**Background**

We run robot-combat events in an indoor arena with a steel floor. Visiting teams often arrive without a working machine, so we want a heavyweight combat robot with a flipper to lend them. Opponents weigh up to 100 kg. Drivers will be new to it, and our own crew will look after it between bouts.

**Goals**

- Get under an opponent whose skirt clears the floor by 5 mm.
- Carry a payload of 100 kg on the flipper. Usually the opponent's far side stays on the floor while it is tipped.
- Raise the flipper's leading edge at least 450 mm, within 0.6 s.
- Make at least 15 full lifts in a three-minute bout, with no recharging or refilling.
- Drive at 3 m/s or more, and keep up a push of 350 N.
- Let the crew see the state of the machinery without opening the robot.

**Constraints**

- One robot a year.
- Mass: 100 kg at most, the class limit.
- Ready to drive, it must fit a transport crate of 1,050 × 800 × 600 mm inside.
- Electrics: 24 V, to suit our chargers. Radio: the arena's 459 MHz band.
- If the radio signal is lost, the drive must stop and the flipper must go to rest.
- Outside the arena, one person must be able to make it safe by hand, without tools: cut the power, release stored energy, and secure the flipper against its own full force.
- Damaged outer covers must come off and go on with hand tools.
- The maker is a small fabrication workshop. It has one welder, and nothing may need its own mould or die.

# The design

## What a 100 kg opponent asks

An opponent tipped about its far edge puts about 50 kg on the scoop. I size the arm for all 100 kg, 981 N. The scoop's edge lies 684 mm from the hinge, so near full lift the load asks 981 × 0.68 = 667 N·m, plus about 20 for the arm itself.

The other hard case is a blocked scoop, where the full force of the lift runs through arm, hinge and frame.

## The main choices

| Choice | Option | At the brief's limits | Result |
|---|---|---|---|
| Lift | CO2 ram | Stalls against a blocked scoop without harm to itself; gas can be dumped by hand | Chosen |
| | Motor | 667 N·m at 1.3 rad/s is 870 W through about 240:1; a blocked scoop stops the rotor through the gear teeth | Loses |
| | Spring | Stores about 520 J, and stays armed when the power is cut | Loses |
| Ram's place | At the arm's knee | Lever 325 mm down, 223 mm up | Chosen |
| | Near the hinge, lever 100 mm | 6.9 kN at the end of a shot: a bore of over 100 mm, and more load on the hinge | Loses |
| Front support | Two castors | Floor contact 107 mm ahead of the bays | Chosen |
| | Driven 260 mm wheels | Contact at least 130 mm behind the bays' front; the tail lifts at about 26 kg on the raised scoop | Loses |
| Reduction | Two chain stages | 12:36 and 12:48, 12:1 | Chosen |
| | One stage | A 144-tooth wheel, 437 mm across, larger than the tyre | Loses |

## Ram, tank and stroke

The bore is 80 mm and the regulator gives 12 bar. Less 5% friction, that is 5.73 kN, or 1,860 N·m with the arm down.

I count on no refill from the regulator during a shot, so a 1.8 litre tank feeds the ram. The ram sweeps 1.1 litres, which leaves 13 × 1.8 / 2.9 − 1 = 7 bar. If the gas doesn't cool much as it expands, that still gives 3.3 kN, where the full load asks 687 / 0.223 = 3.1 kN. In half a second it may take up no heat and end at 13 × (1.8 / 2.9)^1.3 − 1 = 6 bar, or 2.9 kN. The bay has no room for a larger tank, so a second one elsewhere must bring the gas to 3 litres: 13 × (3 / 4.1)^1.3 − 1 = 7.7 bar, or 3.7 kN. Even then a 63 mm bore would end at about 2.6 kN and fail.

The 220 mm stroke turns the arm 45° and brings the edge from 2.5 to 508 mm. The ram is double-acting, so gas also drives the scoop back to the floor. Throttles in the exhausts set 450 mm/s.

## Where the pull on the hinge goes

Against a blocked scoop the ram drags the hinge forward with 4.7 kN, 338 mm above the base tubes. Uprights of 50 × 25 × 2.5 tube alone would see about 185 MPa at their feet. A 20 × 6 strut on each, leaning at 55°, meets the upright 124 mm below the hinge and takes the load down beside the front bar, which carries the castors' brackets.

Those brackets are 158 mm long, so that the floor bears 107 mm ahead of the bays. At 27 mm the robot's tail would rise above about 82 × 337 / 408 = 68 kg on the raised scoop. The price is 80 mm of reach: an opponent meets the castors 147 mm behind the scoop's edge. If the scoop is blocked at its back, 1,860 / 0.44 = 4.2 kN and the robot's own 0.8 kN put 2.5 kN on each castor. With the castor swung forward, that bends its bracket by 2.5 × 137 = 343 N·m, or about 126 MPa. Even if the side rails gave no help, the channel rails would see (343 + 2.5 × 25) / 1.45 = 280 MPa, and the front bar about as much; S355 yields at 355.

The hinge is a 20 mm ground pin in two bronze bushes 25 mm long: 4,750 / (2 × 20 × 25) = 4.8 MPa. The arm is two 25 mm tubes with a square chord and a zigzag of rod below each. Its scoop is 5 mm plate, ground beneath so that the edge lies flat to the floor.

## Drive and grip

| Per wheel | Needed | Given |
|---|---|---|
| Push | 175 N | 2.4 × 12 × 0.92 / 0.13 = 204 N, continuous |
| Speed | 3 m/s | 250 rpm on 260 mm tyres: 3.4 m/s |

The motors are 750 W, 24 V. At the 6 N·m peak, the wheel chain pulls about 980 N. Countershafts are 15 mm and axles 20 mm, each in two sealed flange units. Motor slots tighten the first chain and an idler in a slot the second.

The wheels carry about 64 kg, so a 350 N push needs a grip of 0.56. Skids behind the tyres stop the robot rearing at about 5.5°.

## Building one

| Pieces | Material | Process | What it asks of the shape |
|---|---|---|---|
| Base, uprights, arm tubes | S355 tube | Saw, MIG weld | One 25 mm family; vents in the base rails and the ram's cross bar |
| Posts, rafters | S355 angle | Saw, weld | Flat legs to carry panels |
| Drive plates, lugs, hose guard, scoop | S355 sheet | Laser; fold where needed | Flat blanks |
| Bosses, hinge sleeve | S355 | Turn; ream after welding | Stock left in the bores |
| Pins, shafts | C45 | Turn; grind the hinge pin | Circlip grooves in pins, keyseats in shafts |
| Bushes, rod eye | Phosphor bronze | Turn, mill | Replaceable wear faces |
| Wheel hubs | 7075-T6 | Turn, broach | One keyed bore |
| Floor, trays | 5052-H32 | Laser, fold | Light; no weld |
| 14 armour panels | Polycarbonate, 6 mm | Rout | 8 mm holes for M6 screws |

Welding pulls a frame out of true, so panel holes are spotted through onto the finished frame. Motors, wheels, castors, bearings, chains, ram, valves, batteries and controllers are bought.

## Gas lines and wires

Only the ram's two hoses, 12 and 8 mm, and an elastic return cord cross to moving parts. The hoses hang in loops. No wire crosses a moving joint.

The dump hose runs under the right lid and up behind it, and comes out only for its last 70 mm, beside its valve. Above the roof, a blow could pinch it and leave the tank charged. So it stays below roof height, under a guard of folded 5 mm plate that is welded to the upright and the top bar.

Two 12 V, 12 Ah batteries in series feed a 100 A breaker, a removable link and the controllers. Motor leads pass through grommets in the electronics tray.

## Making it safe by hand

Pulling the link through the roof cuts drives and valve. The bottle shuts off through a hand hole, a quarter-turn valve dumps the tank, and weight and the cord bring the arm down. A 16 mm pin then joins the arm to a post on the frame. At 190 mm from the hinge it must hold 5.73 × 325 / 190 = 9.8 kN.

## Assembly and service

Weld and ream the frame, then fit shafts, motors, ram and arm. Floor, wheels, gas system and electronics follow; the batteries go in through the roof, and the armour last. Every panel unscrews from outside, but the left lid also needs the front panel off, to reach the nuts of the cord's anchor. The dump hose must leave its valve before the hinge pin can be drawn.

## Check against the brief

| Target | Verdict |
|---|---|
| Skirt gap 5 mm | Met: edge at 2.5 mm; the rod eye's thread takes up the tyres' sag |
| Payload 100 kg | Met for tipping: half the load asks (334 + 20) / 0.223 = 1.6 kN, and the ram ends at 2.9. Missed for all 100 kg pushed up: the ram has only 6% in hand at the top, less the cord's pull, the throttled exhaust's back pressure and what the gas loses as it cools, which alone can leave it 0.2 kN short. The second tank's place, its mounting and a line wide enough to empty it within half a second must be worked out, and the lift then tested. The robot's tail stays down up to about 82 × 413 / 328 = 103 kg amid the raised scoop, with only 3% in hand: to be tested. With the load at the scoop's edge it rises above about 82 × 413 / 358 = 95 kg, so there all 100 kg are missed too, until about 9 kg, second tank included, sit 650 mm behind the castors' contact: (82 × 413 + 9 × 650) / 358 = 111 kg |
| Rise 450 mm | Met: 506 mm |
| Lift in 0.6 s | 220 / 450 = 0.49 s with the arm empty. Not shown under load, as the ram's rod side must first empty through its throttle: that flow must be worked out, then tested |
| 15 lifts | About 20: 1.1 kg of CO2 at some 50 g a cycle; to be tested, since the bottle cools |
| Three-minute bout | Estimated 3 Ah of 12; to be tested |
| 3 m/s | Met: 3.4 m/s |
| Push 350 N | Motors give 408 N; grip to be tested |
| Machinery visible | Met: clear armour |
| Mass 100 kg | Met: 82.3 kg by design, about 91 with tank and ballast |
| Crate | Met: 917 × 718 × 508 mm, over screw heads and the aerial's studs, in 1,050 × 800 × 600 |
| One a year, no moulds or dies | Met: parts are cut, bent, turned, printed or bought |
| 24 V, 459 MHz | Met: two 12 V batteries in series, 459 MHz receiver |
| Lost signal | Met: controllers stop; the valve's spring sends the arm down |
| Safe by hand | Power met; gas is released from the tank onward, while the bottle is shut off but stays charged. Whether that counts as released is still to be asked of the buyer; if not, it needs a vent worked by hand. The lock is to be load-tested, as its post stands to one side and twists the arm |
| Covers | Met, with the left lid's extra step |

Some weak spots stay open. The robot cannot right itself, the arm channel is open, and the chains run unsealed: the buyer has yet to say whether these must change. The dump hose's guard is open to the right, and cut away round the valve, where the hose's last 16 mm lie bare: a removable cover must close both. A blocked scoop can load each castor with 2.5 kN, where it is rated for 150 kg, or 1.5 kN: castors rated for at least 270 kg must replace them, as the second tank and ballast add to that load.

Nothing built in props the arm when it is up, so nobody may work beneath it without the loose prop from the crew's kit. This is a channel 225 mm long, folded from 4 mm S355 sheet, 26 mm wide and 40 mm deep inside. With the link out and the gas dumped, the arm is raised by hand, and the prop slips over the ram's bare rod from the side, between the ram's nose and the rod nut. An 8 mm pull pin behind the rod closes its open side. Should gas return, the ram pulls down with 0.95 × 1.2 × π / 4 × (80² − 25²) = 5.2 kN, or about 14 MPa over the 370 mm² that the pin's holes leave, and under 40 MPa with the bending. The prop is to be load-tested with the lock.

The model below still has one tank, and leaves out the loose prop. The second tank, ballast, stronger castors and hose cover must be in, and the prop in the crew's kit, before it is released.

design.py (build123d, millimetres) builds the pieces and their assembly, and ends with product, the parts list, where each made piece names the folder of its shop programs. Its other words: bodies: what moves as one, the first standing still; joins: how the copies of a body hold; joints: a tree, each at 0 in the pose drawn; stops: copies that meet at the end of a range; loops: pins that close a linkage; couples: gears, screws, belts and cables; rolls: how it runs on the floor; cables: drawn only; order: each copy with the way it comes from, and how far; show: about six seconds of the product at work; along: threaded on before the wire is fixed; carries: the load of its use; yearly: how many are made in a year; spec: the ratings, loads, sizes and flows of such a product; drives: what moves each axis; tools: tool points with their payload. Part 1 of 5:

FILE: design.py
"""Heavyweight combat robot: welded steel frame, clear armour, two chain-driven wheels and a CO2 lifting arm."""

import math
from collections import namedtuple

from build123d import *


RIGHT, LEFT, BACK, FRONT, UP, DOWN = (1, 0, 0), (-1, 0, 0), (0, 1, 0), (0, -1, 0), (0, 0, 1), (0, 0, -1)
SIDES = (1, -1)  # right, left, seen from the scoop
RISING = (Align.CENTER, Align.CENTER, Align.MIN)
HANGING = (Align.CENTER, Align.CENTER, Align.MAX)


def sin(angle):
    return math.sin(math.radians(angle))


def cos(angle):
    return math.cos(math.radians(angle))


def tan(angle):
    return math.tan(math.radians(angle))


def place(origin, z_dir=UP, x_dir=None):
    return Plane(origin, x_dir=x_dir, z_dir=z_dir).location


def spot(frame, x=0, y=0, z=0):
    """A point of a placed frame, in the robot's coordinates."""
    return tuple((frame * Pos(x, y, z)).position)


def way(frame, x=0, y=0, z=0):
    """A direction of a placed frame, in the robot's coordinates."""
    return tuple((frame * Pos(x, y, z)).position - frame.position)


def ring(diameter, count, start=0):
    """Evenly spaced points on a pitch circle."""
    return [(diameter / 2 * cos(start + k * 360 / count), diameter / 2 * sin(start + k * 360 / count)) for k in range(count)]


def corners(width, depth, x=0, y=0):
    """The four points of a rectangular pattern."""
    return [(x + i * width / 2, y + j * depth / 2) for j in SIDES for i in SIDES]


def pitch_radius(teeth):
    return CHAIN_PITCH / 2 / sin(180 / teeth)


def chain_centres(teeth, other_teeth, links):
    """The distance between two sprockets at which a chain of so many links is taut."""
    r1, r2 = pitch_radius(teeth), pitch_radius(other_teeth)
    centres = links * CHAIN_PITCH / 3
    for _ in range(20):
        lean = math.asin((r1 - r2) / centres)
        wrapped = teeth * (0.5 + lean / math.pi) + other_teeth * (0.5 - lean / math.pi)
        centres = (links - wrapped) * CHAIN_PITCH / 2 / math.cos(lean)
    return centres


# ---------------------------------------------------------------- stock and threads
TUBE, WIDE_TUBE, TUBE_WALL, TUBE_R = 25, 50, 2.5, 3
ANGLE, WIDE_ANGLE, ANGLE_T = 20, 40, 3
GAUGE = 12  # heel of an angle to its line of holes, clear of the root radius
SHEET, PLATE, ALU_SHEET = 3, 5, 2
TIE_W, TIE_T = 20, 6  # flat bar of the ties and struts
PANEL, PANEL_HOLE, PANEL_CORNER = 6, 8, 4  # the holes let a panel expand; inside corners keep the router's radius
PITCH = {3: 0.5, 4: 0.7, 5: 0.8, 6: 1, 8: 1.25, 10: 1.5, 12: 1.5, 16: 2, 20: 1.5}
CLEARANCE = {3: 3.4, 4: 4.5, 5: 5.5, 6: 6.6, 8: 9, 10: 11, 12: 13}
G18, G14, G38 = (9.73, 0.907), (13.16, 1.337), (16.66, 1.337)  # ISO 228 pipe threads: diameter, pitch
PORT_DEPTH, FITTING_THREAD = 10, 7
RIVET_HOLE, RIVET_HEAD, RIVET_COLLAR, RIVET_LENGTH, RIVET_THREAD = 9, 10, 12, 11.7, 6.5  # M6 rivet nuts as set, in tubes
VENT = 4  # lets the air out of a tube that is welded shut

# ---------------------------------------------------------------- frame
BASE_Z = 72  # floor to the underside of the base tubes
DECK_Z = BASE_Z + TUBE
RAIL_Z = BASE_Z + TUBE / 2
HALF = 205  # half the body's width
GUARD_X = 349.5
BOX_Y, REAR_Y = 240, 593  # front and back of the tall box
BOX_MID_Y = (BOX_Y + REAR_Y) / 2
ROOF_Z, RIDGE_X, ROOF_SLOPE = 474, 207.5, 45
EAVE_Z = ROOF_Z - (GUARD_X - RIDGE_X) * tan(ROOF_SLOPE)
ROOF_RUN = (GUARD_X - RIDGE_X) / cos(ROOF_SLOPE)
UPRIGHT_X, UPRIGHT_TOP = 60, 458
CHANNEL = UPRIGHT_X - TUBE / 2  # half the gap that the arm and ram swing in
SIDE_RAIL_X = HALF - TUBE / 2
RAIL_LENGTH = REAR_Y - 2 * TUBE
POST_X, POST_LENGTH = 187, ROOF_Z - ANGLE - DECK_Z
MID_BAR_Z = 258
BAY_X, LID_Z, LID_SLOPE = 63, 272, 26  # a bay's inner face; its lid's height at the front, and slope
BAY_MITRE = (90 - LID_SLOPE) / 2
LID = Location((0, 0, LID_Z), (LID_SLOPE, 0, 0))  # y runs up the slope under the lids
OUTER_RAFTER, INNER_RAFTER = BOX_Y / cos(LID_SLOPE), (BOX_Y - WIDE_TUBE) / cos(LID_SLOPE)
EDGE_LEG, EDGE_R, EDGE_LENGTH = 28, 3, REAR_Y - BOX_Y - 2 * ANGLE
BRACE_D, BRACE_Z, BRACE_SLOPE = 6, 415, 41
BRACE_LENGTH = (ROOF_Z - ANGLE_T - BRACE_Z) / sin(BRACE_SLOPE)
STAY_D, STAY_Z, STAY_SLOPE, STAY_LENGTH = 8, 423, 7, 132
STRUT_X, STRUT_Y, STRUT_SLOPE = 65, 40, 55  # takes the ram's pull on the hinge down to the castors
STRUT_LENGTH = (BOX_Y - WIDE_TUBE - STRUT_Y) / cos(STRUT_SLOPE)
CAP_SCREWS = [(-7, -13), (7, 13)]
CORD_LUG_Y, CORD_LUG_W, CORD_LUG_EYE, CORD_LUG_Z = 172, 20, 9, 12
FAIRLEAD_X, FAIRLEAD_D, FAIRLEAD_W, FAIRLEAD_H = 48, 5, 17, 21  # the cord runs freely through two loops of rod
SKID_T, SKID_R, SKID_GAP, SKID_LIP = 8, 10, 15, 8  # behind the tyres; they touch the floor when the robot has reared by 5.5 degrees

# ---------------------------------------------------------------- armour screws
FRONT_SCREW_Z = (128, 246)
SIDE_SCREW_Z = (144, 230)  # staggered, so that the screws in a post's two legs pass each other
LID_SCREW_OUTER, LID_SCREW_INNER = (24, 245), (24, 185)  # up the slope
SIDE_SCREW_Y, SIDE_SCREW_RAFTER = (60, 190), 225
POST_SCREW_X, POST_SCREW_INSET = 218.5, 14
POST_SCREW_Z = (DECK_Z + POST_SCREW_INSET, DECK_Z + POST_LENGTH / 2, DECK_Z + POST_LENGTH - POST_SCREW_INSET)
GUARD_SCREW_Z, GUARD_SIDE_SCREW_Z = ((DECK_Z + inset, EAVE_Z - inset) for inset in (28, 44))
GUARD_BAR_SCREW_X = 245
REAR_SCREW_X = (-GUARD_BAR_SCREW_X, -70, 70, GUARD_BAR_SCREW_X)
EDGE_SCREW, EDGE_SCREW_Y = 18, 110  # from the fold, and to each side of the middle
TOP_SCREW_X = 150
FLOOR_SCREW_X, FLOOR_SCREW_Y, CHANNEL_SCREW_Y = 90, (110, 280, 480), 400
FRONT_PANEL_X = BAY_X - 2

# ---------------------------------------------------------------- arm
PIVOT_Y, PIVOT_Z, ARM_SLOPE = BOX_Y - WIDE_TUBE / 2, 435, 24
ARM = Location((0, PIVOT_Y, PIVOT_Z), (ARM_SLOPE, 0, 0))  # y runs back along the beams
BEAM_X, ARM_TAIL, KNEE, KNEE_BEND = 25, 8, 402, 48
HINGE_D, PIN_PLAY = 20, 0.05
SLEEVE_D, SLEEVE_LENGTH = 32, 87
BUSH_D, BUSH_LENGTH, BUSH_FLANGE, BUSH_PRESS = 25, 25, 3.5, 0.06
BUSH_BORE = HINGE_D + 0.04  # closes to size as the bush is pressed in
PIVOT_BOSS_D, PIVOT_BOSS_LENGTH, PIVOT_BOSS_SCREW = 28, 15, 7
PIVOT_SEAT_D, PIVOT_SEAT_PLAY = 25, 0.2  # the boss's spigot passes through both walls of its upright
PIVOT_X = UPRIGHT_X + TUBE / 2 + PIVOT_BOSS_LENGTH
HINGE_GRIP, HINGE_PIN_HEAD = 2 * PIVOT_X + 0.5, 3
BEAM_Z = (SLEEVE_D + TUBE) / 2
BEAM_LENGTH = ARM_TAIL + KNEE - TUBE / 2 * tan(KNEE_BEND / 2)
STRIP_W, STRIP_LENGTH = 80, ARM_TAIL + KNEE
STRIP_SLOT_X, STRIP_SLOT_Y, STRIP_SLOT = 10, -48, (20, 4)
CORD_Y = -218  # where the return cord crosses the strip
RAM_PIN_D, RAM_PIN_HEAD_D, RAM_PIN_HEAD, PIN_END = 16, 22, 8, 5
Circlip = namedtuple("Circlip", "t groove slot width lug gap hole")  # DIN 471
RAM_CLIP, HINGE_CLIP = Circlip(1, 15.2, 1.1, 2.2, 3.5, 3.3, 1.7), Circlip(1.2, 19, 1.3, 2.6, 4, 3.6, 2)  # 16 x 1 and 20 x 1.2
KNEE_BOSS_D, KNEE_BOSS_LENGTH = 25, (SLEEVE_LENGTH - TUBE) / 2
KNEE_PIN_Y, KNEE_PIN_Z = (TUBE + KNEE_BOSS_D / 2) * tan(KNEE_BEND / 2) - KNEE, (SLEEVE_D - KNEE_BOSS_D) / 2
KNEE_PIN = spot(ARM, 0, KNEE_PIN_Y, KNEE_PIN_Z)
KNEE_GRIP = SLEEVE_LENGTH + 0.5
CHORD, CHORD_LENGTH = 8, -KNEE_PIN_Y - (KNEE_BOSS_D + SLEEVE_D) / 2
LATTICE_D, LATTICE_R, LATTICE_PITCH, LATTICE_BAYS = 6, 9, 76, 4
LATTICE_Y, LATTICE_Z, LATTICE_FIRST, LATTICE_LAST = -34, 37, 24, 44  # rear peak, and the two end runs
EDGE_Y, EDGE_Z, EDGE_LAND = -315, 2.5, 0.5
SCOOP_W, SCOOP_BACK_W, SCOOP_RAMP, SCOOP_LAND, SCOOP_SLOPE, SCOOP_R = 260, 190, 65, 38, 35, 8
SCOOP = Location((0, EDGE_Y, EDGE_Z), (SCOOP_SLOPE, 0, 0)) * Pos(0, 0, -PLATE)
SCOOP_FLAT = SCOOP_RAMP - (SCOOP_R + PLATE) * tan(SCOOP_SLOPE / 2)
LEG_SLOPE = ARM_SLOPE + KNEE_BEND
LEG_TOP = ARM * Location((0, ARM_TAIL - BEAM_LENGTH, BEAM_Z), (KNEE_BEND, 0, 0))
LEG_LENGTH = (LEG_TOP.position.Z - EDGE_Z - SCOOP_RAMP * sin(SCOOP_SLOPE)) / sin(LEG_SLOPE)

# ---------------------------------------------------------------- weapon lock: a pin through a post on the frame and a sleeve under the arm
LOCK_Y, LOCK_Z, LOCK_T, LOCK_LUG_X, LOCK_LUG_R = -190, -14, 6, 25, 19  # the ram puts 9.8 kN on it
LOCK_PIN = spot(ARM, 0, LOCK_Y, LOCK_Z)
LOCK_X = STRUT_X - TIE_T / 2  # the post's outer face, against the left strut
LOCK_POST_W, LOCK_POST_SLOPE, LOCK_EYE_R, LOCK_HOLE = 24, 62, 17, 17  # it lies in the line of the arm's pull
LOCK_SLEEVE_D, LOCK_BORE, LOCK_SLEEVE_X, LOCK_SLEEVE_LENGTH = 25, 16.25, LOCK_X - LOCK_T - 2, 85
DETENT_D, DETENT_GRIP, DETENT_TIP, DETENT_BALL, DETENT_OUT = 16, 80, 15, 6, 0.1  # its sprung ball stands 1.2 proud, and is drawn pressed in
DETENT_SHOULDER, DETENT_TAB, DETENT_EYE, DETENT_RING, DETENT_WIRE = (22, 4), (7, 12), 3.7, 40, 2.6
DETENT_EYE_Z = DETENT_SHOULDER[1] + DETENT_TAB[1] - DETENT_EYE / 2 - 1.5
LOCK_RECESS_D, LOCK_RECESS = 20, LOCK_SLEEVE_LENGTH + LOCK_X - LOCK_SLEEVE_X - DETENT_GRIP + 0.5  # the pin's ball springs out here
LOCK_DRAW = DETENT_GRIP + DETENT_TIP - LOCK_T

# ---------------------------------------------------------------- ram
RAM_FOOT = (0, 192, 58)
RAM_CLOSED = math.dist(RAM_FOOT, KNEE_PIN)
RAM = place(RAM_FOOT, Vector(KNEE_PIN) - Vector(RAM_FOOT), RIGHT)  # z runs up the rod
RAM_BORE, RAM_STROKE, RAM_SPEED = 80, 220, 450  # the exhaust throttles set the speed, so that an empty arm brings only 2 J to the cushion
RAM_BAR, RELIEF_BAR, RATED_BAR = 12, 14, 16  # regulator, relief valve, and the rating of all that follows the regulator
RAM_D, RAM_CAP_D, RAM_CAP, RAM_BACK, RAM_PISTON = 85, 86, 26, 24, 20
RAM_ROD_D, RAM_THREAD, RAM_THREAD_LENGTH, RAM_NOSE_D, RAM_NOSE = 25, 20, 40, 38, 10
RAM_HEAD_Z = RAM_BACK + RAM_CAP + RAM_PISTON + RAM_STROKE
RAM_SCREWS = ring(62, 4, 45)
RAM_TANG, RAM_TANG_R, RAM_SPIGOT_D, RAM_SPIGOT = 25, 16, 80, 8
RAM_GLAND, RAM_GLAND_THREAD, RAM_BOSS_D, RAM_BOSS_H = 16, 14, 26, 54  # the barrel's front wall, and the boss of its front port
RAM_RECESS_D, RAM_RECESS = 74, 1.5
EYE_D, EYE_W, EYE_REACH, EYE_FLAT, EYE_THREAD = 32, 24, 50, 20, 28
RAM_SHOULDER = RAM_CLOSED - EYE_REACH - 16  # 4 of thread to spare each way set the scoop's edge to the floor
RAM_NEWTONS = round(0.95 * RAM_BAR / 10 * math.pi * RAM_BORE**2 / 4, -1)  # less the seals' friction
LUG_T, LUG_R, LUG_X, LUG_HEEL = 8, 18, RAM_TANG / 2 + 0.5, 12
FOOT_GRIP = 2 * (LUG_X + LUG_T) + 0.5
ARM_RADIUS, FOOT_RADIUS = (math.dist(p, (0, PIVOT_Y, PIVOT_Z)) for p in (KNEE_PIN, RAM_FOOT))
ARM_DOWN, ARM_UP = (math.degrees(math.acos((ARM_RADIUS**2 + FOOT_RADIUS**2 - ram**2) / (2 * ARM_RADIUS * FOOT_RADIUS)))
                    for ram in (RAM_CLOSED, RAM_CLOSED + RAM_STROKE))
ARM_LIFT = ARM_UP - ARM_DOWN

# ---------------------------------------------------------------- wheels and drive
WHEEL_X, WHEEL_Y, TYRE_D, TYRE_W = 267, 425, 260, 76  # 3.00-4; its wall runs 8 clear of the chain
WHEEL_Z = TYRE_D / 2
TYRE_SHOULDER, TYRE_WALL, TYRE_WIDEST = 20, 6, 87
TREAD_DEPTH, TREAD_BLOCKS, TREAD_ROW, TREAD_BLOCK = 3, 32, 10, (21, 16)
RIM_D, RIM_W, RIM_FLANGE_D, RIM_T, RIM_DISC, RIM_BORE = 100, 55, 122, 2.5, 4, 36  # 4 inch rim
CHAIN_PITCH, CHAIN_ROLLER, CHAIN_INNER, CHAIN_PLATE, CHAIN_H, CHAIN_PIN, CHAIN_W = 9.525, 6.35, 5.72, 1.2, 8.26, 3.28, 13.5  # ISO 606 06B-1
TOOTH_W, SPROCKET_LENGTH, SPROCKET_SCREW_Z = 5.3, 23, 12
PINION_TEETH, COUNTER_TEETH, WHEEL_TEETH, MOTOR_LINKS, WHEEL_LINKS = 12, 36, 48, 46, 62
PINION_HUB_D, COUNTER_HUB_D = 27, 45
WHEEL_CHAIN_X = 214
WHEEL_CHAIN_SLOPE, MOTOR_CHAIN_SLOPE, COUNTER_UNIT_TURN = 48, 3, 125
WHEEL_CENTRES = chain_centres(PINION_TEETH, WHEEL_TEETH, WHEEL_LINKS)
MOTOR_CENTRES = chain_centres(PINION_TEETH, COUNTER_TEETH, MOTOR_LINKS)
AXLE = (0, 0)  # shaft centres, back and up from the axle
COUNTER = (WHEEL_CENTRES * cos(WHEEL_CHAIN_SLOPE), WHEEL_CENTRES * sin(WHEEL_CHAIN_SLOPE))
MOTOR = (COUNTER[0] - MOTOR_CENTRES * cos(MOTOR_CHAIN_SLOPE), COUNTER[1] - MOTOR_CENTRES * sin(MOTOR_CHAIN_SLOPE))
DRIVE_Y0, DRIVE_Y1, DRIVE_TOP, INNER_PLATE_Z, OUTER_PLATE_X = 367, REAR_Y - TUBE, 302, 80, 190
SHAFT_HOLE, MOTOR_SLOT, MOTOR_WINDOW, DRIVER_HOLE = 36, 46, 84, 18
INNER_LIGHTENING, OUTER_LIGHTENING = {(112, 8): 70, (138, 140): 40}, {(105, -2): 40}  # centre: diameter
IDLER_D, IDLER_W, IDLER_FLANGE_D, IDLER_FLANGE, IDLER_STUD, IDLER_STUD_LENGTH = 32, 14, 25, 0.6, 12, 25  # KR32 cam follower
IDLER_SPACER, IDLER_ALONG, IDLER_TAKE_UP = 11, 75, 26  # its slot takes up 12 of the wheel chain, 2% of wear
IDLER_RUN = WHEEL_CHAIN_SLOPE + math.degrees(math.asin((pitch_radius(WHEEL_TEETH) - pitch_radius(PINION_TEETH)) / WHEEL_CENTRES))  # slope of the lower run
IDLER_OFF = pitch_radius(WHEEL_TEETH) + (CHAIN_H + IDLER_D) / 2 + 0.1
IDLER, IDLER_END = ((IDLER_ALONG * cos(IDLER_RUN) + off * sin(IDLER_RUN), IDLER_ALONG * sin(IDLER_RUN) - off * cos(IDLER_RUN)) for off in (IDLER_OFF, IDLER_OFF - IDLER_TAKE_UP))
TIE_HALF, TIE_Y = OUTER_PLATE_X + PLATE + 3, (386, 556)
UNIT_LENGTH, UNIT_W, UNIT_BOLTS, UNIT_HOLE, UNIT_FLANGE, UNIT_H = 113, 60, 90, 12, 12, 25.5  # UCFL202 and UCFL204
INSERT_D, INSERT_Z, INSERT_LENGTH, INSERT_SCREW_Z = 28.2, 2.3, 31, 28.5
AXLE_D, COUNTER_D, MOTOR_SHAFT_D, SHAFT_PLAY = 20, 15, 12, 0.01  # h7
AXLE_X, AXLE_END_X, AXLE_COLLAR_D, AXLE_THREAD, AXLE_THREAD_LENGTH = OUTER_PLATE_X - INSERT_Z, 50, 26, 16, 31
RELIEF_D, RELIEF = 13, 4
HUB_X, HUB_D, HUB_PCD, HUB_PILOT_D, HUB_THREAD = 208, 80, 60, 40, 16
HUB_BACK, HUB_FACE = WHEEL_CHAIN_X + TOOTH_W / 2 - HUB_X, WHEEL_X - RIM_DISC / 2 - HUB_X
HUB_LENGTH = HUB_FACE + RIM_DISC + 1
AXLE_COLLAR = HUB_X - AXLE_X
AXLE_SEAT_END = AXLE_COLLAR + HUB_LENGTH - RELIEF - 1
RIM_SCREWS, SPROCKET_SCREWS = ring(HUB_PCD, 4, 45), ring(HUB_PCD, 4)
Key = namedtuple("Key", "w length shaft_depth hub_depth")  # DIN 6885 A
AXLE_KEY, COUNTER_KEY, MOTOR_KEY = Key(6, 32, 3.5, 2.8), Key(5, 16, 3, 2.3), Key(4, 16, 2.5, 1.8)
AXLE_KEY_Z = AXLE_COLLAR + HUB_LENGTH / 2
COUNTER_SPACER, COUNTER_SPACER_D, COUNTER_SPACER_WALL = 12, 22, 3  # on the bearing's ring, it keeps the sprocket's hub 4.7 off the plate
COUNTER_X = CHANNEL + INSERT_Z - COUNTER_SPACER - SPROCKET_LENGTH
MOTOR_CHAIN_X = COUNTER_X + TOOTH_W / 2
COUNTER_LENGTH = WHEEL_CHAIN_X - MOTOR_CHAIN_X + SPROCKET_LENGTH
COUNTER_KEY_Z = (SPROCKET_LENGTH / 2, COUNTER_LENGTH - SPROCKET_LENGTH / 2)
MOTOR_X, MOTOR_D, MOTOR_LENGTH, MOTOR_PILOT_D = CHANNEL + PLATE, 107, 130, 30
MOTOR_PCD, MOTOR_TURN, MOTOR_GLAND_Z = 76, 45, 100  # turned so that its leads leave up and to the rear
MOTOR_SCREWS = ring(MOTOR_PCD, 4, MOTOR_TURN)
MOTOR_PLATE_W, MOTOR_PLATE_H, MOTOR_BOLTS, MOTOR_TAKE_UP = 104, 130, (68, 110), 10  # the bolts stand wide of the chain
MOTOR_NM, MOTOR_PEAK_NM, MOTOR_RPM, CHAIN_EFFICIENCY = 2.4, 6, 3000, 0.92
GEARING = COUNTER_TEETH * WHEEL_TEETH / PINION_TEETH**2

# ---------------------------------------------------------------- castors
CASTOR_X, CASTOR_Y, CASTOR_TRAIL, BRACKET_LENGTH = 157, -122, 15, 158  # far enough forward to keep the tail down under 100 kg amid the raised scoop, or 95 kg at its edge
CASTOR_D, CASTOR_PLATE, CASTOR_WHEEL_D, CASTOR_FORK_W, CASTOR_AXLE_D = 92, 6, 50, 38, 8
CASTOR_BOLT_D, CASTOR_BOLTS = 5, corners(32, 44)
CRUSH_SLEEVE_D = 12  # inside the bracket, round each bolt
CASTOR_AXLE_Z = CASTOR_WHEEL_D / 2 - BASE_Z

# ---------------------------------------------------------------- gas system
BOTTLE_X, BOTTLE_LEAN, BOTTLE_D, BOTTLE_LENGTH, BOTTLE_NECK_D, BOTTLE_SHOULDER = -125, 52, 102, 335, 38, 100
BOTTLE = place((BOTTLE_X, 258, 372), (0, cos(BOTTLE_LEAN), sin(BOTTLE_LEAN)), RIGHT)  # z runs up from the neck
BOTTLE_VALVE_D, BOTTLE_VALVE_H, BOTTLE_OUTLET_Z, BOTTLE_KNOB_H = 34, 48, 30, 66
REGULATOR_X, REGULATOR_D = -36, 30
CRADLE_W, CRADLE_T, CRADLE_R = 40, 4, 4
BAND_Z, BAND_W, BAND_T = (-290, -165), 28, 1.2
BAND_GRIP = 0.2  # the bolts draw the bands so much closer than the bottle and its cradle
TANK_X, TANK_D, TANK_TOP, TANK_HEAD, TANK_HEAD_H = 135, 120, 213, 50, 26
TANK_WALL, TANK_END, TANK_SPACER, TANK_SPACER_D = 3, 4, 25, 16  # its 1.8 l still hold 6.9 bar, 3.3 kN, at the end of the stroke, where the rated load asks 3.1
TANK_Y, TANK_PORT_Z, TANK_LUG_Z = BOX_Y - TANK_D / 2 - 3, TANK_TOP + TANK_HEAD_H / 2, MID_BAR_Z - GAUGE - BASE_Z
TANK = Pos(TANK_X, TANK_Y, BASE_Z)
TANK_PORTS = {"inlet": (120, G14), "outlet": (300, G38), "dump": (240, G18), "relief": (0, G14)}
TANK_SCREWS = [(0, -30), (0, 30)]
VALVE = Pos(146, 62, BASE_Z)
VALVE_W, VALVE_D, VALVE_H, VALVE_COVER, PILOT_H, COIL_H = 64, 44, 112, 24, 37, 25
PILOT_X, PILOT_STEM = (0, 23), 6
VALVE_INLET_X, VALVE_INLET_W, VALVE_INLET_TOP, VALVE_INLET_Z = -38, 24, 160, 140
VALVE_PORT_X, VALVE_LIFT_Z, VALVE_RETURN_Z = 16, 70, 35  # on its back: outlets to the left, exhausts to the right
VALVE_SWIVELS = {"inlet": 10, "lift": 135, "return": 160}  # the elbows' angles, from the right upward
VALVE_SCREWS = [(-20, 0), (20, 0)]
COUPLER = VALVE * Pos(-31, -VALVE_D / 2 - 22, 110)  # at the bend of the charging coupler
COUPLER_LEAN, COUPLER_STEM, COUPLER_NECK, COUPLER_LENGTH, COUPLER_D, COUPLER_SCREW = 34, 36, 30, 44, 22, (24, -4)
DUMP = Pos(UPRIGHT_X, PIVOT_Y, UPRIGHT_TOP + PLATE)
DUMP_X0, DUMP_X1, DUMP_D, DUMP_H, DUMP_KNOB_X = -12, 28, 36, 14, 19
MAIN_HOSE, FEED_HOSE, RETURN_HOSE, DUMP_HOSE = 12, 8, 8, 6
HOSE_GUARD_L, HOSE_GUARD_D, HOSE_GUARD_H, HOSE_GUARD_NOTCH = 70, 47, 82, (31.5, 18)  # notched round the dump valve; the hinge pin is drawn out behind it
U_BOLT_PITCH, U_BOLT_H, U_BOLT_BELOW, SADDLE_T = 30, 50, 19, 2
U_BOLT = LID * Pos(-BAY_X - GAUGE - U_BOLT_PITCH / 2, LID_SCREW_INNER[0], PANEL)
HAND_HOLE, HAND_HOLE_AT = 70, (BOTTLE_X, 325)  # over the bottle's shut-off knob

# ---------------------------------------------------------------- electrics
BATTERY_L, BATTERY_W, BATTERY_H, BATTERY_GAP, BATTERY_POST = 151, 98, 95, 12, (18, 32)
POST_D, POST_H, BOOT_D, BOOT_H = 13, 6, 18, 8  # the terminals of batteries and breaker, and the boots that cover them
MAIN_LEAD, MOTOR_LEAD = 8.5, 7  # 16 and 10 mm2
BATTERY_Y, BATTERY_TRAY_L, BATTERY_TRAY_H, PAD_T, CHOCK_H = 313.5, 406, 48, 3, 10
SIDE_GAP, SIDE_PAD_H = 2, 36  # behind the batteries, filled by a strip of foam
BATTERY_TRAY_W, PAD_W = BATTERY_W + 2 * ALU_SHEET + SIDE_GAP, BATTERY_W - 6
BATTERY_Z = DECK_Z + ALU_SHEET + PAD_T
BATTERY_BAR_W, BATTERY_BAR_T, BATTERY_BAR_L, FOAM_T, FOAM_SQUEEZE = 20, 10, 2 * HALF, 6, 2
BATTERY_BAR_Z = BATTERY_Z + BATTERY_H + FOAM_T - FOAM_SQUEEZE
SPACER_D, SPACER_WALL, SPACER_LENGTH = 12, 2, BATTERY_BAR_Z - DECK_Z - ALU_SHEET
BREAKER_W, BREAKER_D, BREAKER_H, BREAKER_SCREW_Z, BREAKER_POST_X = 52, 20, 46, (14, 36), 13
BREAKER_BUTTON, BREAKER_EYE = (9, 20), (-9, 37)
BREAKER = Pos(0, BATTERY_Y - BATTERY_TRAY_W / 2, DECK_Z + ALU_SHEET)
TRAY_Z, TRAY_HALF, TRAY_SCREW_X = DRIVE_TOP + TIE_T + ALU_SHEET, 195, 88
CONTROLLER_X, CONTROLLER_Y, CONTROLLER_L, CONTROLLER_W, CONTROLLER_H = 72, 512, 90, 64, 26
CONTROLLER_POSTS, CONTROLLER_MOUNTS, MOUNT_D, MOUNT_H, MOUNT_STUD = (76, 24), (42, 46), 15, 15, 10
GROMMET_X, GROMMET_Y, GROMMET_HOLE, GROMMET_BORE, GROMMET_D = MOTOR_X + MOTOR_GLAND_Z, 492, 20, 15, 25
BUS_X, BUS_Y, BUS_W, BUS_D, BUS_H, BUS_SCREW_Y = 50, 436, 40, 52, 24, 32
FUSE_X, FUSE_Y, FUSE_SCREW_Y, FUSE_POST_Y, HOLDER_W, HOLDER_D, HOLDER_H = 86, 440, 26, 15, 14, 40, 16
FUSE_W, FUSE_D, FUSE_SEAT = 5.1, 19.1, 8  # ISO 8820-3 blade fuse
RECEIVER_X, RECEIVER_Y, RECEIVER_W, RECEIVER_D, RECEIVER_H = 0, 382, 30, 18, 36
HOOD_X, HOOD_Y, HOOD_W, HOOD_D, HOOD_H, HOOD_WALL = 143, 436, 62, 82, 40, 2
HOOD_EAR_X, HOOD_EAR_Y, HOOD_EAR_T = 38, 32, 3
HOOD_NOTCH_Y, HOOD_NOTCH_W, HOOD_NOTCH_H = -2, 50, 22
BOARD_W, BOARD_D, BOARD_T, BOARD_HOLE, STANDOFF = 54, 74, 1.6, 3.2, 10
BOARD_SCREWS = corners(45, 65)
BOARD_PLUGS = {"coil": (-21, -18), "supply": (-21, -4), "radio": (-22, 12)}
LAMP_AT, LAMP_D = (150, 530), 12
LINK_X, LINK_Y, LINK_PLATE_W, LINK_PLATE_D = 164, 290, 36, 112
LINK_W, LINK_D, LINK_SCREW_Y, LINK_PIN_Y, LINK_LOOP_H, LINK_FLANGE = 13, 28, 22, 6, 22, 3.5
CHARGE_Y, CHARGE_D, CHARGE_DEPTH, CHARGE_SCREW_Y, CHARGE_PIN_X = 58, 22, 25, 17, 4  # the charging socket, behind the link
LINK_SCREWS = [y + s * pitch for y, pitch in ((0, LINK_SCREW_Y), (CHARGE_Y, CHARGE_SCREW_Y)) for s in SIDES]
AERIAL_BASE_D, AERIAL_BASE_H, AERIAL_Z, AERIAL_D, AERIAL_LENGTH, AERIAL_SLOPE, STUD_LENGTH = 40, 20, 13, 3, 142, 9, 50
AERIAL_BASE = Pos(-UPRIGHT_X, PIVOT_Y, UPRIGHT_TOP + PLATE)
AERIAL_WAY, AERIAL_DEPTH = (-cos(AERIAL_SLOPE), 0, sin(AERIAL_SLOPE)), 20
AERIAL_MOUTH = (-TUBE / 2, 0, AERIAL_Z + TUBE / 2 * tan(AERIAL_SLOPE))
AERIAL_SCREW, TAG_T, TAG_RING, TAG_W, TAG_REACH = 25, 0.3, 7, 3.5, 12.25  # whip, set screw and tag make a quarter wave of 459 MHz

# ---------------------------------------------------------------- drilled, tapped and reamed holes, and those for rivet nuts
Bore = namedtuple("Bore", "kind d depth along at blind")


def bores(kind, d, depth, along, points, blind=False):
    return [Bore(kind, d, depth, along, at, blind) for at in points]


def rivet_holes(along, points):
    """For rivet nuts in the near wall of a square tube; the points lie on its axis."""
    return bores("rivet", RIVET_HOLE, TUBE_WALL, along, [tuple(Vector(p) - Vector(along) * TUBE / 2) for p in points])


def screw_holes(along, points):
    """M6 through an angle or an edge strip, spotted through the panel on the welded frame."""
    return bores("tap", 6, ANGLE_T, along, points)


def side_rail_holes(side):
    return (rivet_holes((-side, 0, 0), [(0, y - TUBE, 0) for y in SIDE_SCREW_Y])
            + rivet_holes(UP, [(0, y - TUBE, 0) for y in FLOOR_SCREW_Y])
            + rivet_holes(DOWN, [(0, BATTERY_Y - TUBE, 0)]))


def leg_holes(along, heights):
    """BACK drills the leg of a post that lies along x, RIGHT the leg that lies along y."""
    return screw_holes(along, [(GAUGE * along[1], GAUGE * along[0], z - DECK_Z) for z in heights])


def rafter_holes(along, stations):
    return screw_holes(along, [(GAUGE * along[1], GAUGE * along[0], z) for z in stations])


FRONT_BAR_HOLES = rivet_holes(UP, [(s * FLOOR_SCREW_X, 0, 0) for s in SIDES]) + rivet_holes(DOWN, [(BOTTLE_X, 0, 0)])
REAR_BAR_HOLES = rivet_holes(UP, [(s * FLOOR_SCREW_X, 0, 0) for s in SIDES]) + rivet_holes(FRONT, [(x, 0, 0) for x in REAR_SCREW_X])
CHANNEL_RAIL_HOLES = rivet_holes(UP, [(0, CHANNEL_SCREW_Y - TUBE, 0)])
RAIL_VENT = bores("drill", VENT, TUBE_WALL, UP, [(0, TUBE, -TUBE / 2)])
RAM_BAR_HOLES = bores("drill", VENT, TUBE_WALL, UP, [(0, 0, -TUBE / 2)])
GUARD_BAR_HOLES = rivet_holes(BACK, [(GUARD_BAR_SCREW_X - HALF, 0, 0)])
BRACKET_HOLES = bores("drill", CLEARANCE[CASTOR_BOLT_D], TUBE, DOWN, [(x, y + CASTOR_Y, TUBE / 2) for x, y in CASTOR_BOLTS])
UPRIGHT_HOLES = bores("drill", PIVOT_SEAT_D, TUBE, RIGHT, [(-TUBE / 2, 0, PIVOT_Z - DECK_Z)])
BOX_POST_HOLES = screw_holes(BACK, [(POST_SCREW_X - POST_X, 0, z - DECK_Z) for z in POST_SCREW_Z])
GUARD_POST_HOLES = leg_holes(BACK, GUARD_SCREW_Z) + leg_holes(RIGHT, GUARD_SIDE_SCREW_Z)
RIGHT_INNER_POST_HOLES, LEFT_INNER_POST_HOLES = leg_holes(BACK, FRONT_SCREW_Z), leg_holes(RIGHT, FRONT_SCREW_Z)
RIGHT_OUTER_POST_HOLES = leg_holes(RIGHT, FRONT_SCREW_Z) + leg_holes(BACK, SIDE_SCREW_Z)
LEFT_OUTER_POST_HOLES = leg_holes(BACK, FRONT_SCREW_Z) + leg_holes(RIGHT, SIDE_SCREW_Z)
TOP_BAR_HOLES = screw_holes(UP, [(s * TOP_SCREW_X, GAUGE, 0) for s in SIDES])
MID_BAR_HOLES = screw_holes(UP, [(-BOTTLE_X, GAUGE, 0)]) + bores("drill", CLEARANCE[6], ANGLE_T, BACK, [(-TANK_X, 0, GAUGE)])
TIE_BAR_HOLES = bores("tap", 6, TIE_T, DOWN, [(s * TRAY_SCREW_X, 0, TIE_T / 2) for s in SIDES])
RIGHT_OUTER_RAFTER_HOLES = rafter_holes(RIGHT, LID_SCREW_OUTER) + rafter_holes(BACK, [SIDE_SCREW_RAFTER])
LEFT_OUTER_RAFTER_HOLES = rafter_holes(BACK, LID_SCREW_OUTER) + rafter_holes(RIGHT, [SIDE_SCREW_RAFTER])
RIGHT_INNER_RAFTER_HOLES = rafter_holes(BACK, LID_SCREW_INNER)
LEFT_INNER_RAFTER_HOLES = bores("drill", CLEARANCE[6], ANGLE_T, RIGHT, [(0, GAUGE, LID_SCREW_INNER[0])]) + rafter_holes(RIGHT, LID_SCREW_INNER[1:])
EDGE_STRIP_HOLES = (screw_holes(DOWN, [(-EDGE_SCREW, s * EDGE_SCREW_Y, 0) for s in SIDES])
                    + screw_holes((-sin(ROOF_SLOPE), 0, -cos(ROOF_SLOPE)),
                                  [(EDGE_SCREW * cos(ROOF_SLOPE), s * EDGE_SCREW_Y, -EDGE_SCREW * sin(ROOF_SLOPE)) for s in SIDES]))
CAP_HOLES = bores("tap", 5, PLATE, DOWN, [(x, y, PLATE) for x, y in CAP_SCREWS])
LINK_PLATE_HOLES = bores("tap", 3, PLATE, DOWN, [(0, y, PLATE) for y in LINK_SCREWS])
RAM_LUG_HOLES = bores("ream", RAM_PIN_D, LUG_T, DOWN, [(0, 0, LUG_T)])
PIVOT_BOSS_HOLES = bores("tap", 4, PIVOT_BOSS_D / 2 - HINGE_D / 4, LEFT, [(PIVOT_BOSS_D / 2, 0, PIVOT_BOSS_SCREW)])
HUB_HOLES = (bores("tap", 8, HUB_THREAD, DOWN, [(x, y, HUB_FACE) for x, y in RIM_SCREWS], blind=True)
             + bores("tap", 6, HUB_THREAD, UP, [(x, y, HUB_BACK) for x, y in SPROCKET_SCREWS], blind=True))
BATTERY_BAR_HOLES = bores("drill", CLEARANCE[6], BATTERY_BAR_T, DOWN, [(s * SIDE_RAIL_X, 0, BATTERY_BAR_T / 2) for s in SIDES])
AERIAL_BASE_HOLES = (bores("drill", CLEARANCE[5], AERIAL_BASE_H, DOWN, [(x, y, AERIAL_BASE_H) for x, y in CAP_SCREWS])
                     + bores("drill", AERIAL_D, AERIAL_DEPTH, tuple(-v for v in AERIAL_WAY), [AERIAL_MOUTH], blind=True)
                     + bores("tap", 4, AERIAL_BASE_D / 2, BACK, [(0, -AERIAL_BASE_D / 2, AERIAL_Z)]))

# ---------------------------------------------------------------- holes in the panels, each in its own plane
FRONT_PANEL_SCREWS = [(x, z) for x in (BAY_X + GAUGE, HALF - GAUGE) for z in FRONT_SCREW_Z]
LID_SCREWS = [(BAY_X + GAUGE, y) for y in LID_SCREW_INNER] + [(HALF - GAUGE, y) for y in LID_SCREW_OUTER]
SIDE_PANEL_SCREWS = [(GAUGE, z) for z in SIDE_SCREW_Z] + [spot(LID, 0, SIDE_SCREW_RAFTER, -GAUGE)[1:]]
SIDE_BASE_SCREWS = [(y, RAIL_Z) for y in SIDE_SCREW_Y]
GABLE_SCREWS = [(POST_SCREW_X, z) for z in POST_SCREW_Z] + [(GUARD_X - GAUGE, z) for z in GUARD_SCREW_Z]
GUARD_BASE_SCREW = (GUARD_BAR_SCREW_X, RAIL_Z)
GUARD_SIDE_SCREWS = ([(y, z) for y in (BOX_Y + GAUGE, REAR_Y - GAUGE) for z in GUARD_SIDE_SCREW_Z]
                     + [(BOX_MID_Y + s * EDGE_SCREW_Y, EAVE_Z - EDGE_SCREW) for s in SIDES])
ROOF_SCREWS = corners(ROOF_RUN - 2 * EDGE_SCREW, 2 * EDGE_SCREW_Y)
TOP_SCREWS = corners(2 * (RIDGE_X - EDGE_SCREW), 2 * EDGE_SCREW_Y, 0, BOX_MID_Y) + corners(2 * TOP_SCREW_X, REAR_Y - BOX_Y - 2 * GAUGE, 0, BOX_MID_Y)
REAR_SCREWS = [(s * x, z) for s in SIDES for x, z in GABLE_SCREWS]
REAR_BASE_SCREWS = [(x, RAIL_Z) for x in REAR_SCREW_X]
FLOOR_SCREWS = (corners(2 * FLOOR_SCREW_X, REAR_Y - TUBE, 0, REAR_Y / 2) + [(s * SIDE_RAIL_X, y) for s in SIDES for y in FLOOR_SCREW_Y]
                + [(s * UPRIGHT_X, CHANNEL_SCREW_Y) for s in SIDES])
FLOOR_TANK_SCREWS, FLOOR_VALVE_SCREWS = ([spot(unit, x, y)[:2] for x, y in screws] for unit, screws in ((TANK, TANK_SCREWS), (VALVE, VALVE_SCREWS)))
RAM_WINDOW_Y = (80, BOX_Y + 4)
TRAY_SCREWS = [(s * TRAY_SCREW_X, y) for y in TIE_Y for s in SIDES]
MOUNT_SCREWS = [p for s in SIDES for p in corners(*CONTROLLER_MOUNTS, s * CONTROLLER_X, CONTROLLER_Y)]
STANDOFF_SCREWS = [(HOOD_X + x, HOOD_Y + y) for x, y in BOARD_SCREWS]
HOOD_EARS = [(s * HOOD_EAR_X, -s * HOOD_EAR_Y) for s in SIDES]
TRAY_BOLTS = [(HOOD_X + x, HOOD_Y + y) for x, y in HOOD_EARS] + [(x, y + s * pitch) for x, y, pitch in ((BUS_X, BUS_Y, BUS_SCREW_Y), (FUSE_X, FUSE_Y, FUSE_SCREW_Y)) for s in SIDES]
GABLE_TOP = (RIDGE_X + PANEL * tan(ROOF_SLOPE / 2), ROOF_Z + PANEL)
GABLE_EAVE = (GUARD_X + PANEL, EAVE_Z + PANEL * tan((90 - ROOF_SLOPE) / 2))


# ---------------------------------------------------------------- features that many pieces share
def tube_section(w, h):
    with BuildSketch(mode=Mode.PRIVATE) as section:
        RectangleRounded(w, h, TUBE_R)
        RectangleRounded(w - 2 * TUBE_WALL, h - 2 * TUBE_WALL, TUBE_R - TUBE_WALL, mode=Mode.SUBTRACT)
    return section.sketch


def angle_section(w=ANGLE, h=ANGLE):
    with BuildSketch(mode=Mode.PRIVATE) as section:
        Polygon((0, 0), (w, 0), (w, ANGLE_T), (ANGLE_T, ANGLE_T), (ANGLE_T, h), (0, h), align=None)
    return section.sketch


def folded_section(middle_line, thickness, radius):
    """Sheet of that thickness, bent to that inside radius at each corner of its middle line."""
    with BuildSketch(mode=Mode.PRIVATE) as section:
        with BuildLine():
            FilletPolyline(*middle_line, radius=radius + thickness / 2)
        trace(line_width=thickness)
    return section.sketch


def outline(*points):
    with BuildSketch(mode=Mode.PRIVATE) as shape:
        with BuildLine():
            Polyline(*points, close=True)
        make_face()
    return shape.sketch


def turned(*points):
    """Adds a solid of revolution about z, from its half section in (radius, z)."""
    revolve(Plane.XZ * outline(*points), Axis.Z)


def saw_off(at, facing):
    """Cuts away all that lies beyond a mitre."""
    split(bisect_by=Plane(at, z_dir=facing), keep=Keep.BOTTOM)


def rod(d, start, end, mode=Mode.ADD):
    with Locations(place(start, Vector(end) - Vector(start))):
        Cylinder(d / 2, math.dist(start, end), align=RISING, mode=mode)


def block(x0, x1, y0, y1, z0, z1, mode=Mode.ADD):
    with Locations(((x0 + x1) / 2, (y0 + y1) / 2, (z0 + z1) / 2)):
        Box(abs(x1 - x0), abs(y1 - y0), abs(z1 - z0), mode=mode)


def hexagon(across_flats, z0, z1, frame=Location(), mode=Mode.ADD):
    points = ring(across_flats / cos(30), 6)
    extrude(frame * Pos(0, 0, z0) * outline(*points), z1 - z0, dir=way(frame, z=1), mode=mode)


def holes(d, points):
    """Round holes in the sketch that is being drawn."""
    with Locations(*points):
        Circle(d / 2, mode=Mode.SUBTRACT)


def drill(bore_list):
    for bore in bore_list:
        start, along = Vector(bore.at), Vector(bore.along)
        rod(bore.d, tuple(start - along * 0.5), tuple(start + along * bore.depth), Mode.SUBTRACT)
        if bore.kind == "rivet":
            with Locations(place(start, along)):
                Cone(RIVET_HEAD / 2, RIVET_HOLE / 2, (RIVET_HEAD - RIVET_HOLE) / 2, align=RISING, mode=Mode.SUBTRACT)
        if bore.blind and bore.kind == "tap":
            rod(bore.d - PITCH[bore.d], tuple(start), tuple(start + along * (bore.depth + 3 * PITCH[bore.d])), Mode.SUBTRACT)


def port(thread, frame):
    """A tapped gas port that opens along the frame's z."""
    rod(thread[0], spot(frame, z=1), spot(frame, z=-PORT_DEPTH), Mode.SUBTRACT)


def keyseat(key, shaft_d, z):
    with BuildSketch(Plane.YZ.offset(shaft_d / 2 - key.shaft_depth), mode=Mode.PRIVATE) as seat:
        with Locations((0, z)):
            SlotOverall(key.length, key.w, rotation=90)
    extrude(seat.sketch, 2 * key.shaft_depth, dir=RIGHT, mode=Mode.SUBTRACT)


def keyway(key, bore_d, z0, z1):
    block(0, bore_d / 2 + key.hub_depth, -key.w / 2, key.w / 2, z0, z1, Mode.SUBTRACT)


# ================================================================ frame
def make_front_bar():
    with BuildPart() as bar:
        extrude(Plane.YZ * tube_section(TUBE, TUBE), HALF, both=True)
        drill(FRONT_BAR_HOLES)
    return bar.part


def make_rear_bar():
    with BuildPart() as bar:
        extrude(Plane.YZ * tube_section(TUBE, TUBE), GUARD_X, both=True)
        drill(REAR_BAR_HOLES)
    return bar.part


def base_rail(bore_list):
    with BuildPart() as rail:
        extrude(Plane.ZX * tube_section(TUBE, TUBE), RAIL_LENGTH)
        drill(RAIL_VENT + bore_list)
    return rail.part


def make_right_side_rail():
    return base_rail(side_rail_holes(1))


def make_left_side_rail():
    return base_rail(side_rail_holes(-1))


def make_channel_rail():
    return base_rail(CHANNEL_RAIL_HOLES)


def make_ram_bar():
    with BuildPart() as bar:
        extrude(Plane.YZ * tube_section(TUBE, TUBE), CHANNEL, both=True)
        drill(RAM_BAR_HOLES)
    return bar.part


def make_guard_bar():
    with BuildPart() as bar:
        extrude(Plane.YZ * tube_section(TUBE, TUBE), GUARD_X - HALF)
        drill(GUARD_BAR_HOLES)
    return bar.part


def make_castor_bracket():
    with BuildPart() as bracket:
        extrude(Plane.XZ * tube_section(WIDE_TUBE, TUBE), BRACKET_LENGTH)
        drill(BRACKET_HOLES)
    return bracket.part


def make_upright():
    with BuildPart() as upright:
        extrude(tube_section(TUBE, WIDE_TUBE), UPRIGHT_TOP - DECK_Z)
        drill(UPRIGHT_HOLES)
    return upright.part


def make_upright_cap():
    with BuildPart() as cap:
        with BuildSketch():
            RectangleRounded(TUBE, WIDE_TUBE, TUBE_R)
        extrude(amount=PLATE)
        drill(CAP_HOLES)
    return cap.part


def bush_blank(d, bore_d, length):
    """Adds a plain sleeve with a lead-in at both ends of its bore."""
    r, lead = bore_d / 2, 0.5
    turned((r + lead, 0), (d / 2, 0), (d / 2, length - lead), (d / 2 - lead, length), (r + lead, length), (r, length - lead), (r, lead))


def make_pivot_boss():
    r, head, spigot, end, lead = HINGE_D / 2, PIVOT_BOSS_D / 2, (PIVOT_SEAT_D - PIVOT_SEAT_PLAY) / 2, PIVOT_BOSS_LENGTH + TUBE, 0.5
    with BuildPart() as boss:
        turned((r + lead, 0), (head - lead, 0), (head, lead), (head, PIVOT_BOSS_LENGTH), (spigot, PIVOT_BOSS_LENGTH), (spigot, end - lead), (spigot - lead, end),
               (r + lead, end), (r, end - lead), (r, lead))
        drill(PIVOT_BOSS_HOLES)
    return boss.part


def make_box_post():
    with BuildPart() as post:
        extrude(angle_section(WIDE_ANGLE, ANGLE), POST_LENGTH)
        drill(BOX_POST_HOLES)
    return post.part


def make_guard_post():
    with BuildPart() as post:
        extrude(angle_section(), EAVE_Z - DECK_Z)
        drill(GUARD_POST_HOLES)
    return post.part


def make_top_bar():
    with BuildPart() as bar:
        extrude(Plane.YZ * angle_section(), RIDGE_X, both=True)
        drill(TOP_BAR_HOLES)
    return bar.part


def make_mid_bar():
    with BuildPart() as bar:
        extrude(Plane.YZ * angle_section(), POST_X, both=True)
        drill(MID_BAR_HOLES)
    return bar.part


def edge_strip_line():
    corner = (-SHEET / 2 * tan(ROOF_SLOPE / 2), -SHEET / 2)
    leg = EDGE_LEG + corner[0]
    return [(-EDGE_LEG, corner[1]), corner, (corner[0] + leg * cos(ROOF_SLOPE), corner[1] - leg * sin(ROOF_SLOPE))]


def make_edge_strip():
    with BuildPart() as strip:
        extrude(Plane.XZ * folded_section(edge_strip_line(), SHEET, EDGE_R), EDGE_LENGTH / 2, both=True)
        drill(EDGE_STRIP_HOLES)
    return strip.part


def bay_post(side_leg, bore_list):
    """side_leg: the way that the leg along the bay's side points; its top is mitred to the rafter."""
    with BuildPart() as post:
        extrude(angle_section(), LID_Z - DECK_Z)
        saw_off((0, 0, LID_Z - DECK_Z), Vector(side_leg) * tan(BAY_MITRE) + Vector(UP))
        drill(bore_list)
    return post.part


def make_right_outer_post():
    return bay_post(RIGHT, RIGHT_OUTER_POST_HOLES)


def make_left_outer_post():
    return bay_post(BACK, LEFT_OUTER_POST_HOLES)


def make_right_inner_post():
    return bay_post(BACK, RIGHT_INNER_POST_HOLES)


def make_left_inner_post():
    return bay_post(RIGHT, LEFT_INNER_POST_HOLES)


def rafter(length, side_leg, bore_list):
    """side_leg: the way that the hanging leg points; mitred to the post in front, cut plumb behind."""
    with BuildPart() as bar:
        extrude(angle_section(), length)
        saw_off((0, 0, 0), Vector(side_leg) * tan(BAY_MITRE) + Vector(DOWN))
        saw_off((0, 0, length), Vector(side_leg) * tan(LID_SLOPE) + Vector(UP))
        drill(bore_list)
    return bar.part


def make_right_outer_rafter():
    return rafter(OUTER_RAFTER, RIGHT, RIGHT_OUTER_RAFTER_HOLES)


def make_left_outer_rafter():
    return rafter(OUTER_RAFTER, BACK, LEFT_OUTER_RAFTER_HOLES)


def make_right_inner_rafter():
    return rafter(INNER_RAFTER, BACK, RIGHT_INNER_RAFTER_HOLES)


def make_left_inner_rafter():
    return rafter(INNER_RAFTER, RIGHT, LEFT_INNER_RAFTER_HOLES)


def make_corner_brace():
    with BuildPart() as brace:
        rod(BRACE_D, (0, 0, -BRACE_D), (0, 0, BRACE_LENGTH + BRACE_D))
        saw_off((0, 0, 0), (-tan(BRACE_SLOPE), 0, -1))
        saw_off((0, 0, BRACE_LENGTH), (-tan(90 - BRACE_SLOPE), 0, 1))
    return brace.part

def make_upright_stay():
    with BuildPart() as stay:
        rod(STAY_D, (0, 0, -STAY_D), (0, 0, STAY_LENGTH))
        saw_off((0, 0, 0), (tan(STAY_SLOPE), 0, -1))
    return stay.part


def make_upright_strut():
    with BuildPart() as strut:
        block(-TIE_T / 2, TIE_T / 2, -TIE_W / 2, TIE_W / 2, -TIE_W, STRUT_LENGTH + TIE_W)
        saw_off((0, 0, 0), (0, cos(STRUT_SLOPE), -sin(STRUT_SLOPE)))
        saw_off((0, 0, STRUT_LENGTH), (0, sin(STRUT_SLOPE), cos(STRUT_SLOPE)))
    return strut.part


def make_ram_lug():
    front, back = BOX_Y - TUBE - RAM_FOOT[1], BOX_Y - TUBE_R - RAM_FOOT[1]
    under, top = BASE_Z - RAM_FOOT[2], DECK_Z - TUBE_R - RAM_FOOT[2]
    with BuildPart() as lug:
        with BuildSketch():
            with BuildLine():
                Polyline((0, -LUG_R), (back, under - LUG_HEEL), (back, under), (front, under), (front, top), (front - 5, top), (-LUG_R * cos(45), LUG_R * sin(45)))
                ThreePointArc((-LUG_R * cos(45), LUG_R * sin(45)), (-LUG_R, 0), (0, -LUG_R))
            make_face()
        extrude(amount=LUG_T, dir=UP)
        drill(RAM_LUG_HOLES)
    return lug.part


def make_cord_lug():
    with BuildPart() as lug:
        with BuildSketch():
            Rectangle(CORD_LUG_W, CORD_LUG_Z, align=(Align.CENTER, Align.MIN))
            with Locations((0, CORD_LUG_Z)):
                Circle(CORD_LUG_W / 2)
            holes(CORD_LUG_EYE, [(0, CORD_LUG_Z)])
        extrude(amount=PLATE)
    return lug.part


def make_cord_fairlead():
    r = FAIRLEAD_W / 2
    with BuildPart() as loop:
        with BuildLine(Plane.XZ) as path:
            Line((-r, 0), (-r, FAIRLEAD_H - r))
            ThreePointArc((-r, FAIRLEAD_H - r), (0, FAIRLEAD_H), (r, FAIRLEAD_H - r))
            Line((r, FAIRLEAD_H - r), (r, 0))
        with BuildSketch():
            with Locations((-r, 0)):
                Circle(FAIRLEAD_D / 2)
        sweep(path=path.line)
    return loop.part


def make_tail_skid():
    """Drawn from the rear bar's lower rear corner."""
    toe, front, top = SKID_GAP + SKID_R - BASE_Z, -TUBE - SKID_LIP, TUBE - TUBE_R
    with BuildPart() as skid:
        with BuildSketch():
            with BuildLine():
                Polyline((-2 * SKID_R, toe), (front, 0), (front, top), (-TUBE, top), (-TUBE, 0), (0, 0), (0, toe))
                ThreePointArc((0, toe), (-SKID_R, toe - SKID_R), (-2 * SKID_R, toe))
            make_face()
        extrude(amount=SKID_T, dir=UP)
    return skid.part


def make_lock_post():
    """Drawn from the pin; its foot stands in the corner between the channel rail and the upright."""
    foot, upright = DECK_Z - LOCK_PIN[2], BOX_Y - WIDE_TUBE - LOCK_PIN[1]
    with BuildPart() as post:
        with BuildSketch():
            with Locations(Rot(0, 0, -LOCK_POST_SLOPE)):
                Rectangle(-2 * foot, LOCK_POST_W, align=(Align.MIN, Align.CENTER))
            Circle(LOCK_EYE_R)
            with Locations((upright, foot)):
                Rectangle(BOX_Y, ROOF_Z, align=(Align.MAX, Align.MIN), mode=Mode.INTERSECT)
            holes(LOCK_HOLE, [(0, 0)])
        extrude(amount=LOCK_T)
    return post.part


def make_link_plate():
    with BuildPart() as plate:
        with BuildSketch():
            with Locations((RIDGE_X - EDGE_LEG - LINK_X, BOX_Y + ANGLE - LINK_Y)):
                Rectangle(LINK_PLATE_W, LINK_PLATE_D, align=(Align.MAX, Align.MIN))
            RectangleRounded(LINK_W + 2, LINK_D + 2, 1.5, mode=Mode.SUBTRACT)
            holes(CHARGE_D - 2, [(0, CHARGE_Y)])
        extrude(amount=PLATE)
        drill(LINK_PLATE_HOLES)
    return plate.part


def make_hose_guard():
    """Drawn from the top bar's front edge, beside the right upright."""
    front, (notch_l, notch_h) = PLATE / 2 - HOSE_GUARD_D, HOSE_GUARD_NOTCH
    with BuildPart() as guard:
        extrude(Plane.YZ * folded_section([(0, -PLATE / 2), (front, -PLATE / 2), (front, -HOSE_GUARD_H)], PLATE, PLATE), HOSE_GUARD_L, dir=RIGHT)
        block(-1, notch_l, -HOSE_GUARD_D - 1, 1, -notch_h, 1, Mode.SUBTRACT)
    return guard.part


def unit_bolts(shaft):
    """The two bolts of a flanged bearing unit: level on the axle, turned clear of the idler on the countershaft."""
    return [(shaft[0] + x, shaft[1] + y) for x, y in ring(UNIT_BOLTS, 2, 0 if shaft == AXLE else COUNTER_UNIT_TURN)]


def drive_plate_blank(bottom):
    with BuildSketch(mode=Mode.PRIVATE) as blank:
        with Locations((DRIVE_Y0 - WHEEL_Y, bottom - WHEEL_Z)):
            Rectangle(DRIVE_Y1 - DRIVE_Y0, DRIVE_TOP - bottom, align=(Align.MIN, Align.MIN))
        holes(SHAFT_HOLE, [AXLE, COUNTER])
        holes(CLEARANCE[10], unit_bolts(AXLE) + unit_bolts(COUNTER))
    return blank.sketch


def make_inner_drive_plate():
    with BuildPart() as plate:
        with BuildSketch():
            add(drive_plate_blank(INNER_PLATE_Z))
            with Locations((DRIVE_Y1 - WHEEL_Y, DECK_Z - WHEEL_Z)):
                Rectangle(REAR_Y - DRIVE_Y1, DRIVE_TOP - DECK_Z, align=(Align.MIN, Align.MIN))  # backs the rear panel, 14 behind the chain
            for centre, d in INNER_LIGHTENING.items():
                holes(d, [centre])
            holes(CLEARANCE[8], corners(*MOTOR_BOLTS, *MOTOR))
            with Locations((MOTOR[0] - MOTOR_PLATE_W / 2, MOTOR[1])):
                SlotCenterToCenter(MOTOR_PLATE_W, MOTOR_SLOT, mode=Mode.SUBTRACT)  # the motor's pinion slides in from the front
        extrude(amount=PLATE)
    return plate.part


def make_outer_drive_plate():
    with BuildPart() as plate:
        with BuildSketch():
            add(drive_plate_blank(DECK_Z))
            for centre, d in OUTER_LIGHTENING.items():
                holes(d, [centre])
            SlotCenterPoint(tuple((a + b) / 2 for a, b in zip(IDLER, IDLER_END)), IDLER, CLEARANCE[IDLER_STUD], mode=Mode.SUBTRACT)
            holes(MOTOR_WINDOW, [MOTOR])
            holes(DRIVER_HOLE, corners(*MOTOR_BOLTS, *MOTOR))  # a driver reaches the motor plate's bolts
        extrude(amount=PLATE)
    return plate.part


def make_tie_bar():
    with BuildPart() as bar:
        Box(2 * TIE_HALF, TIE_W, TIE_T)
        drill(TIE_BAR_HOLES)
    return bar.part
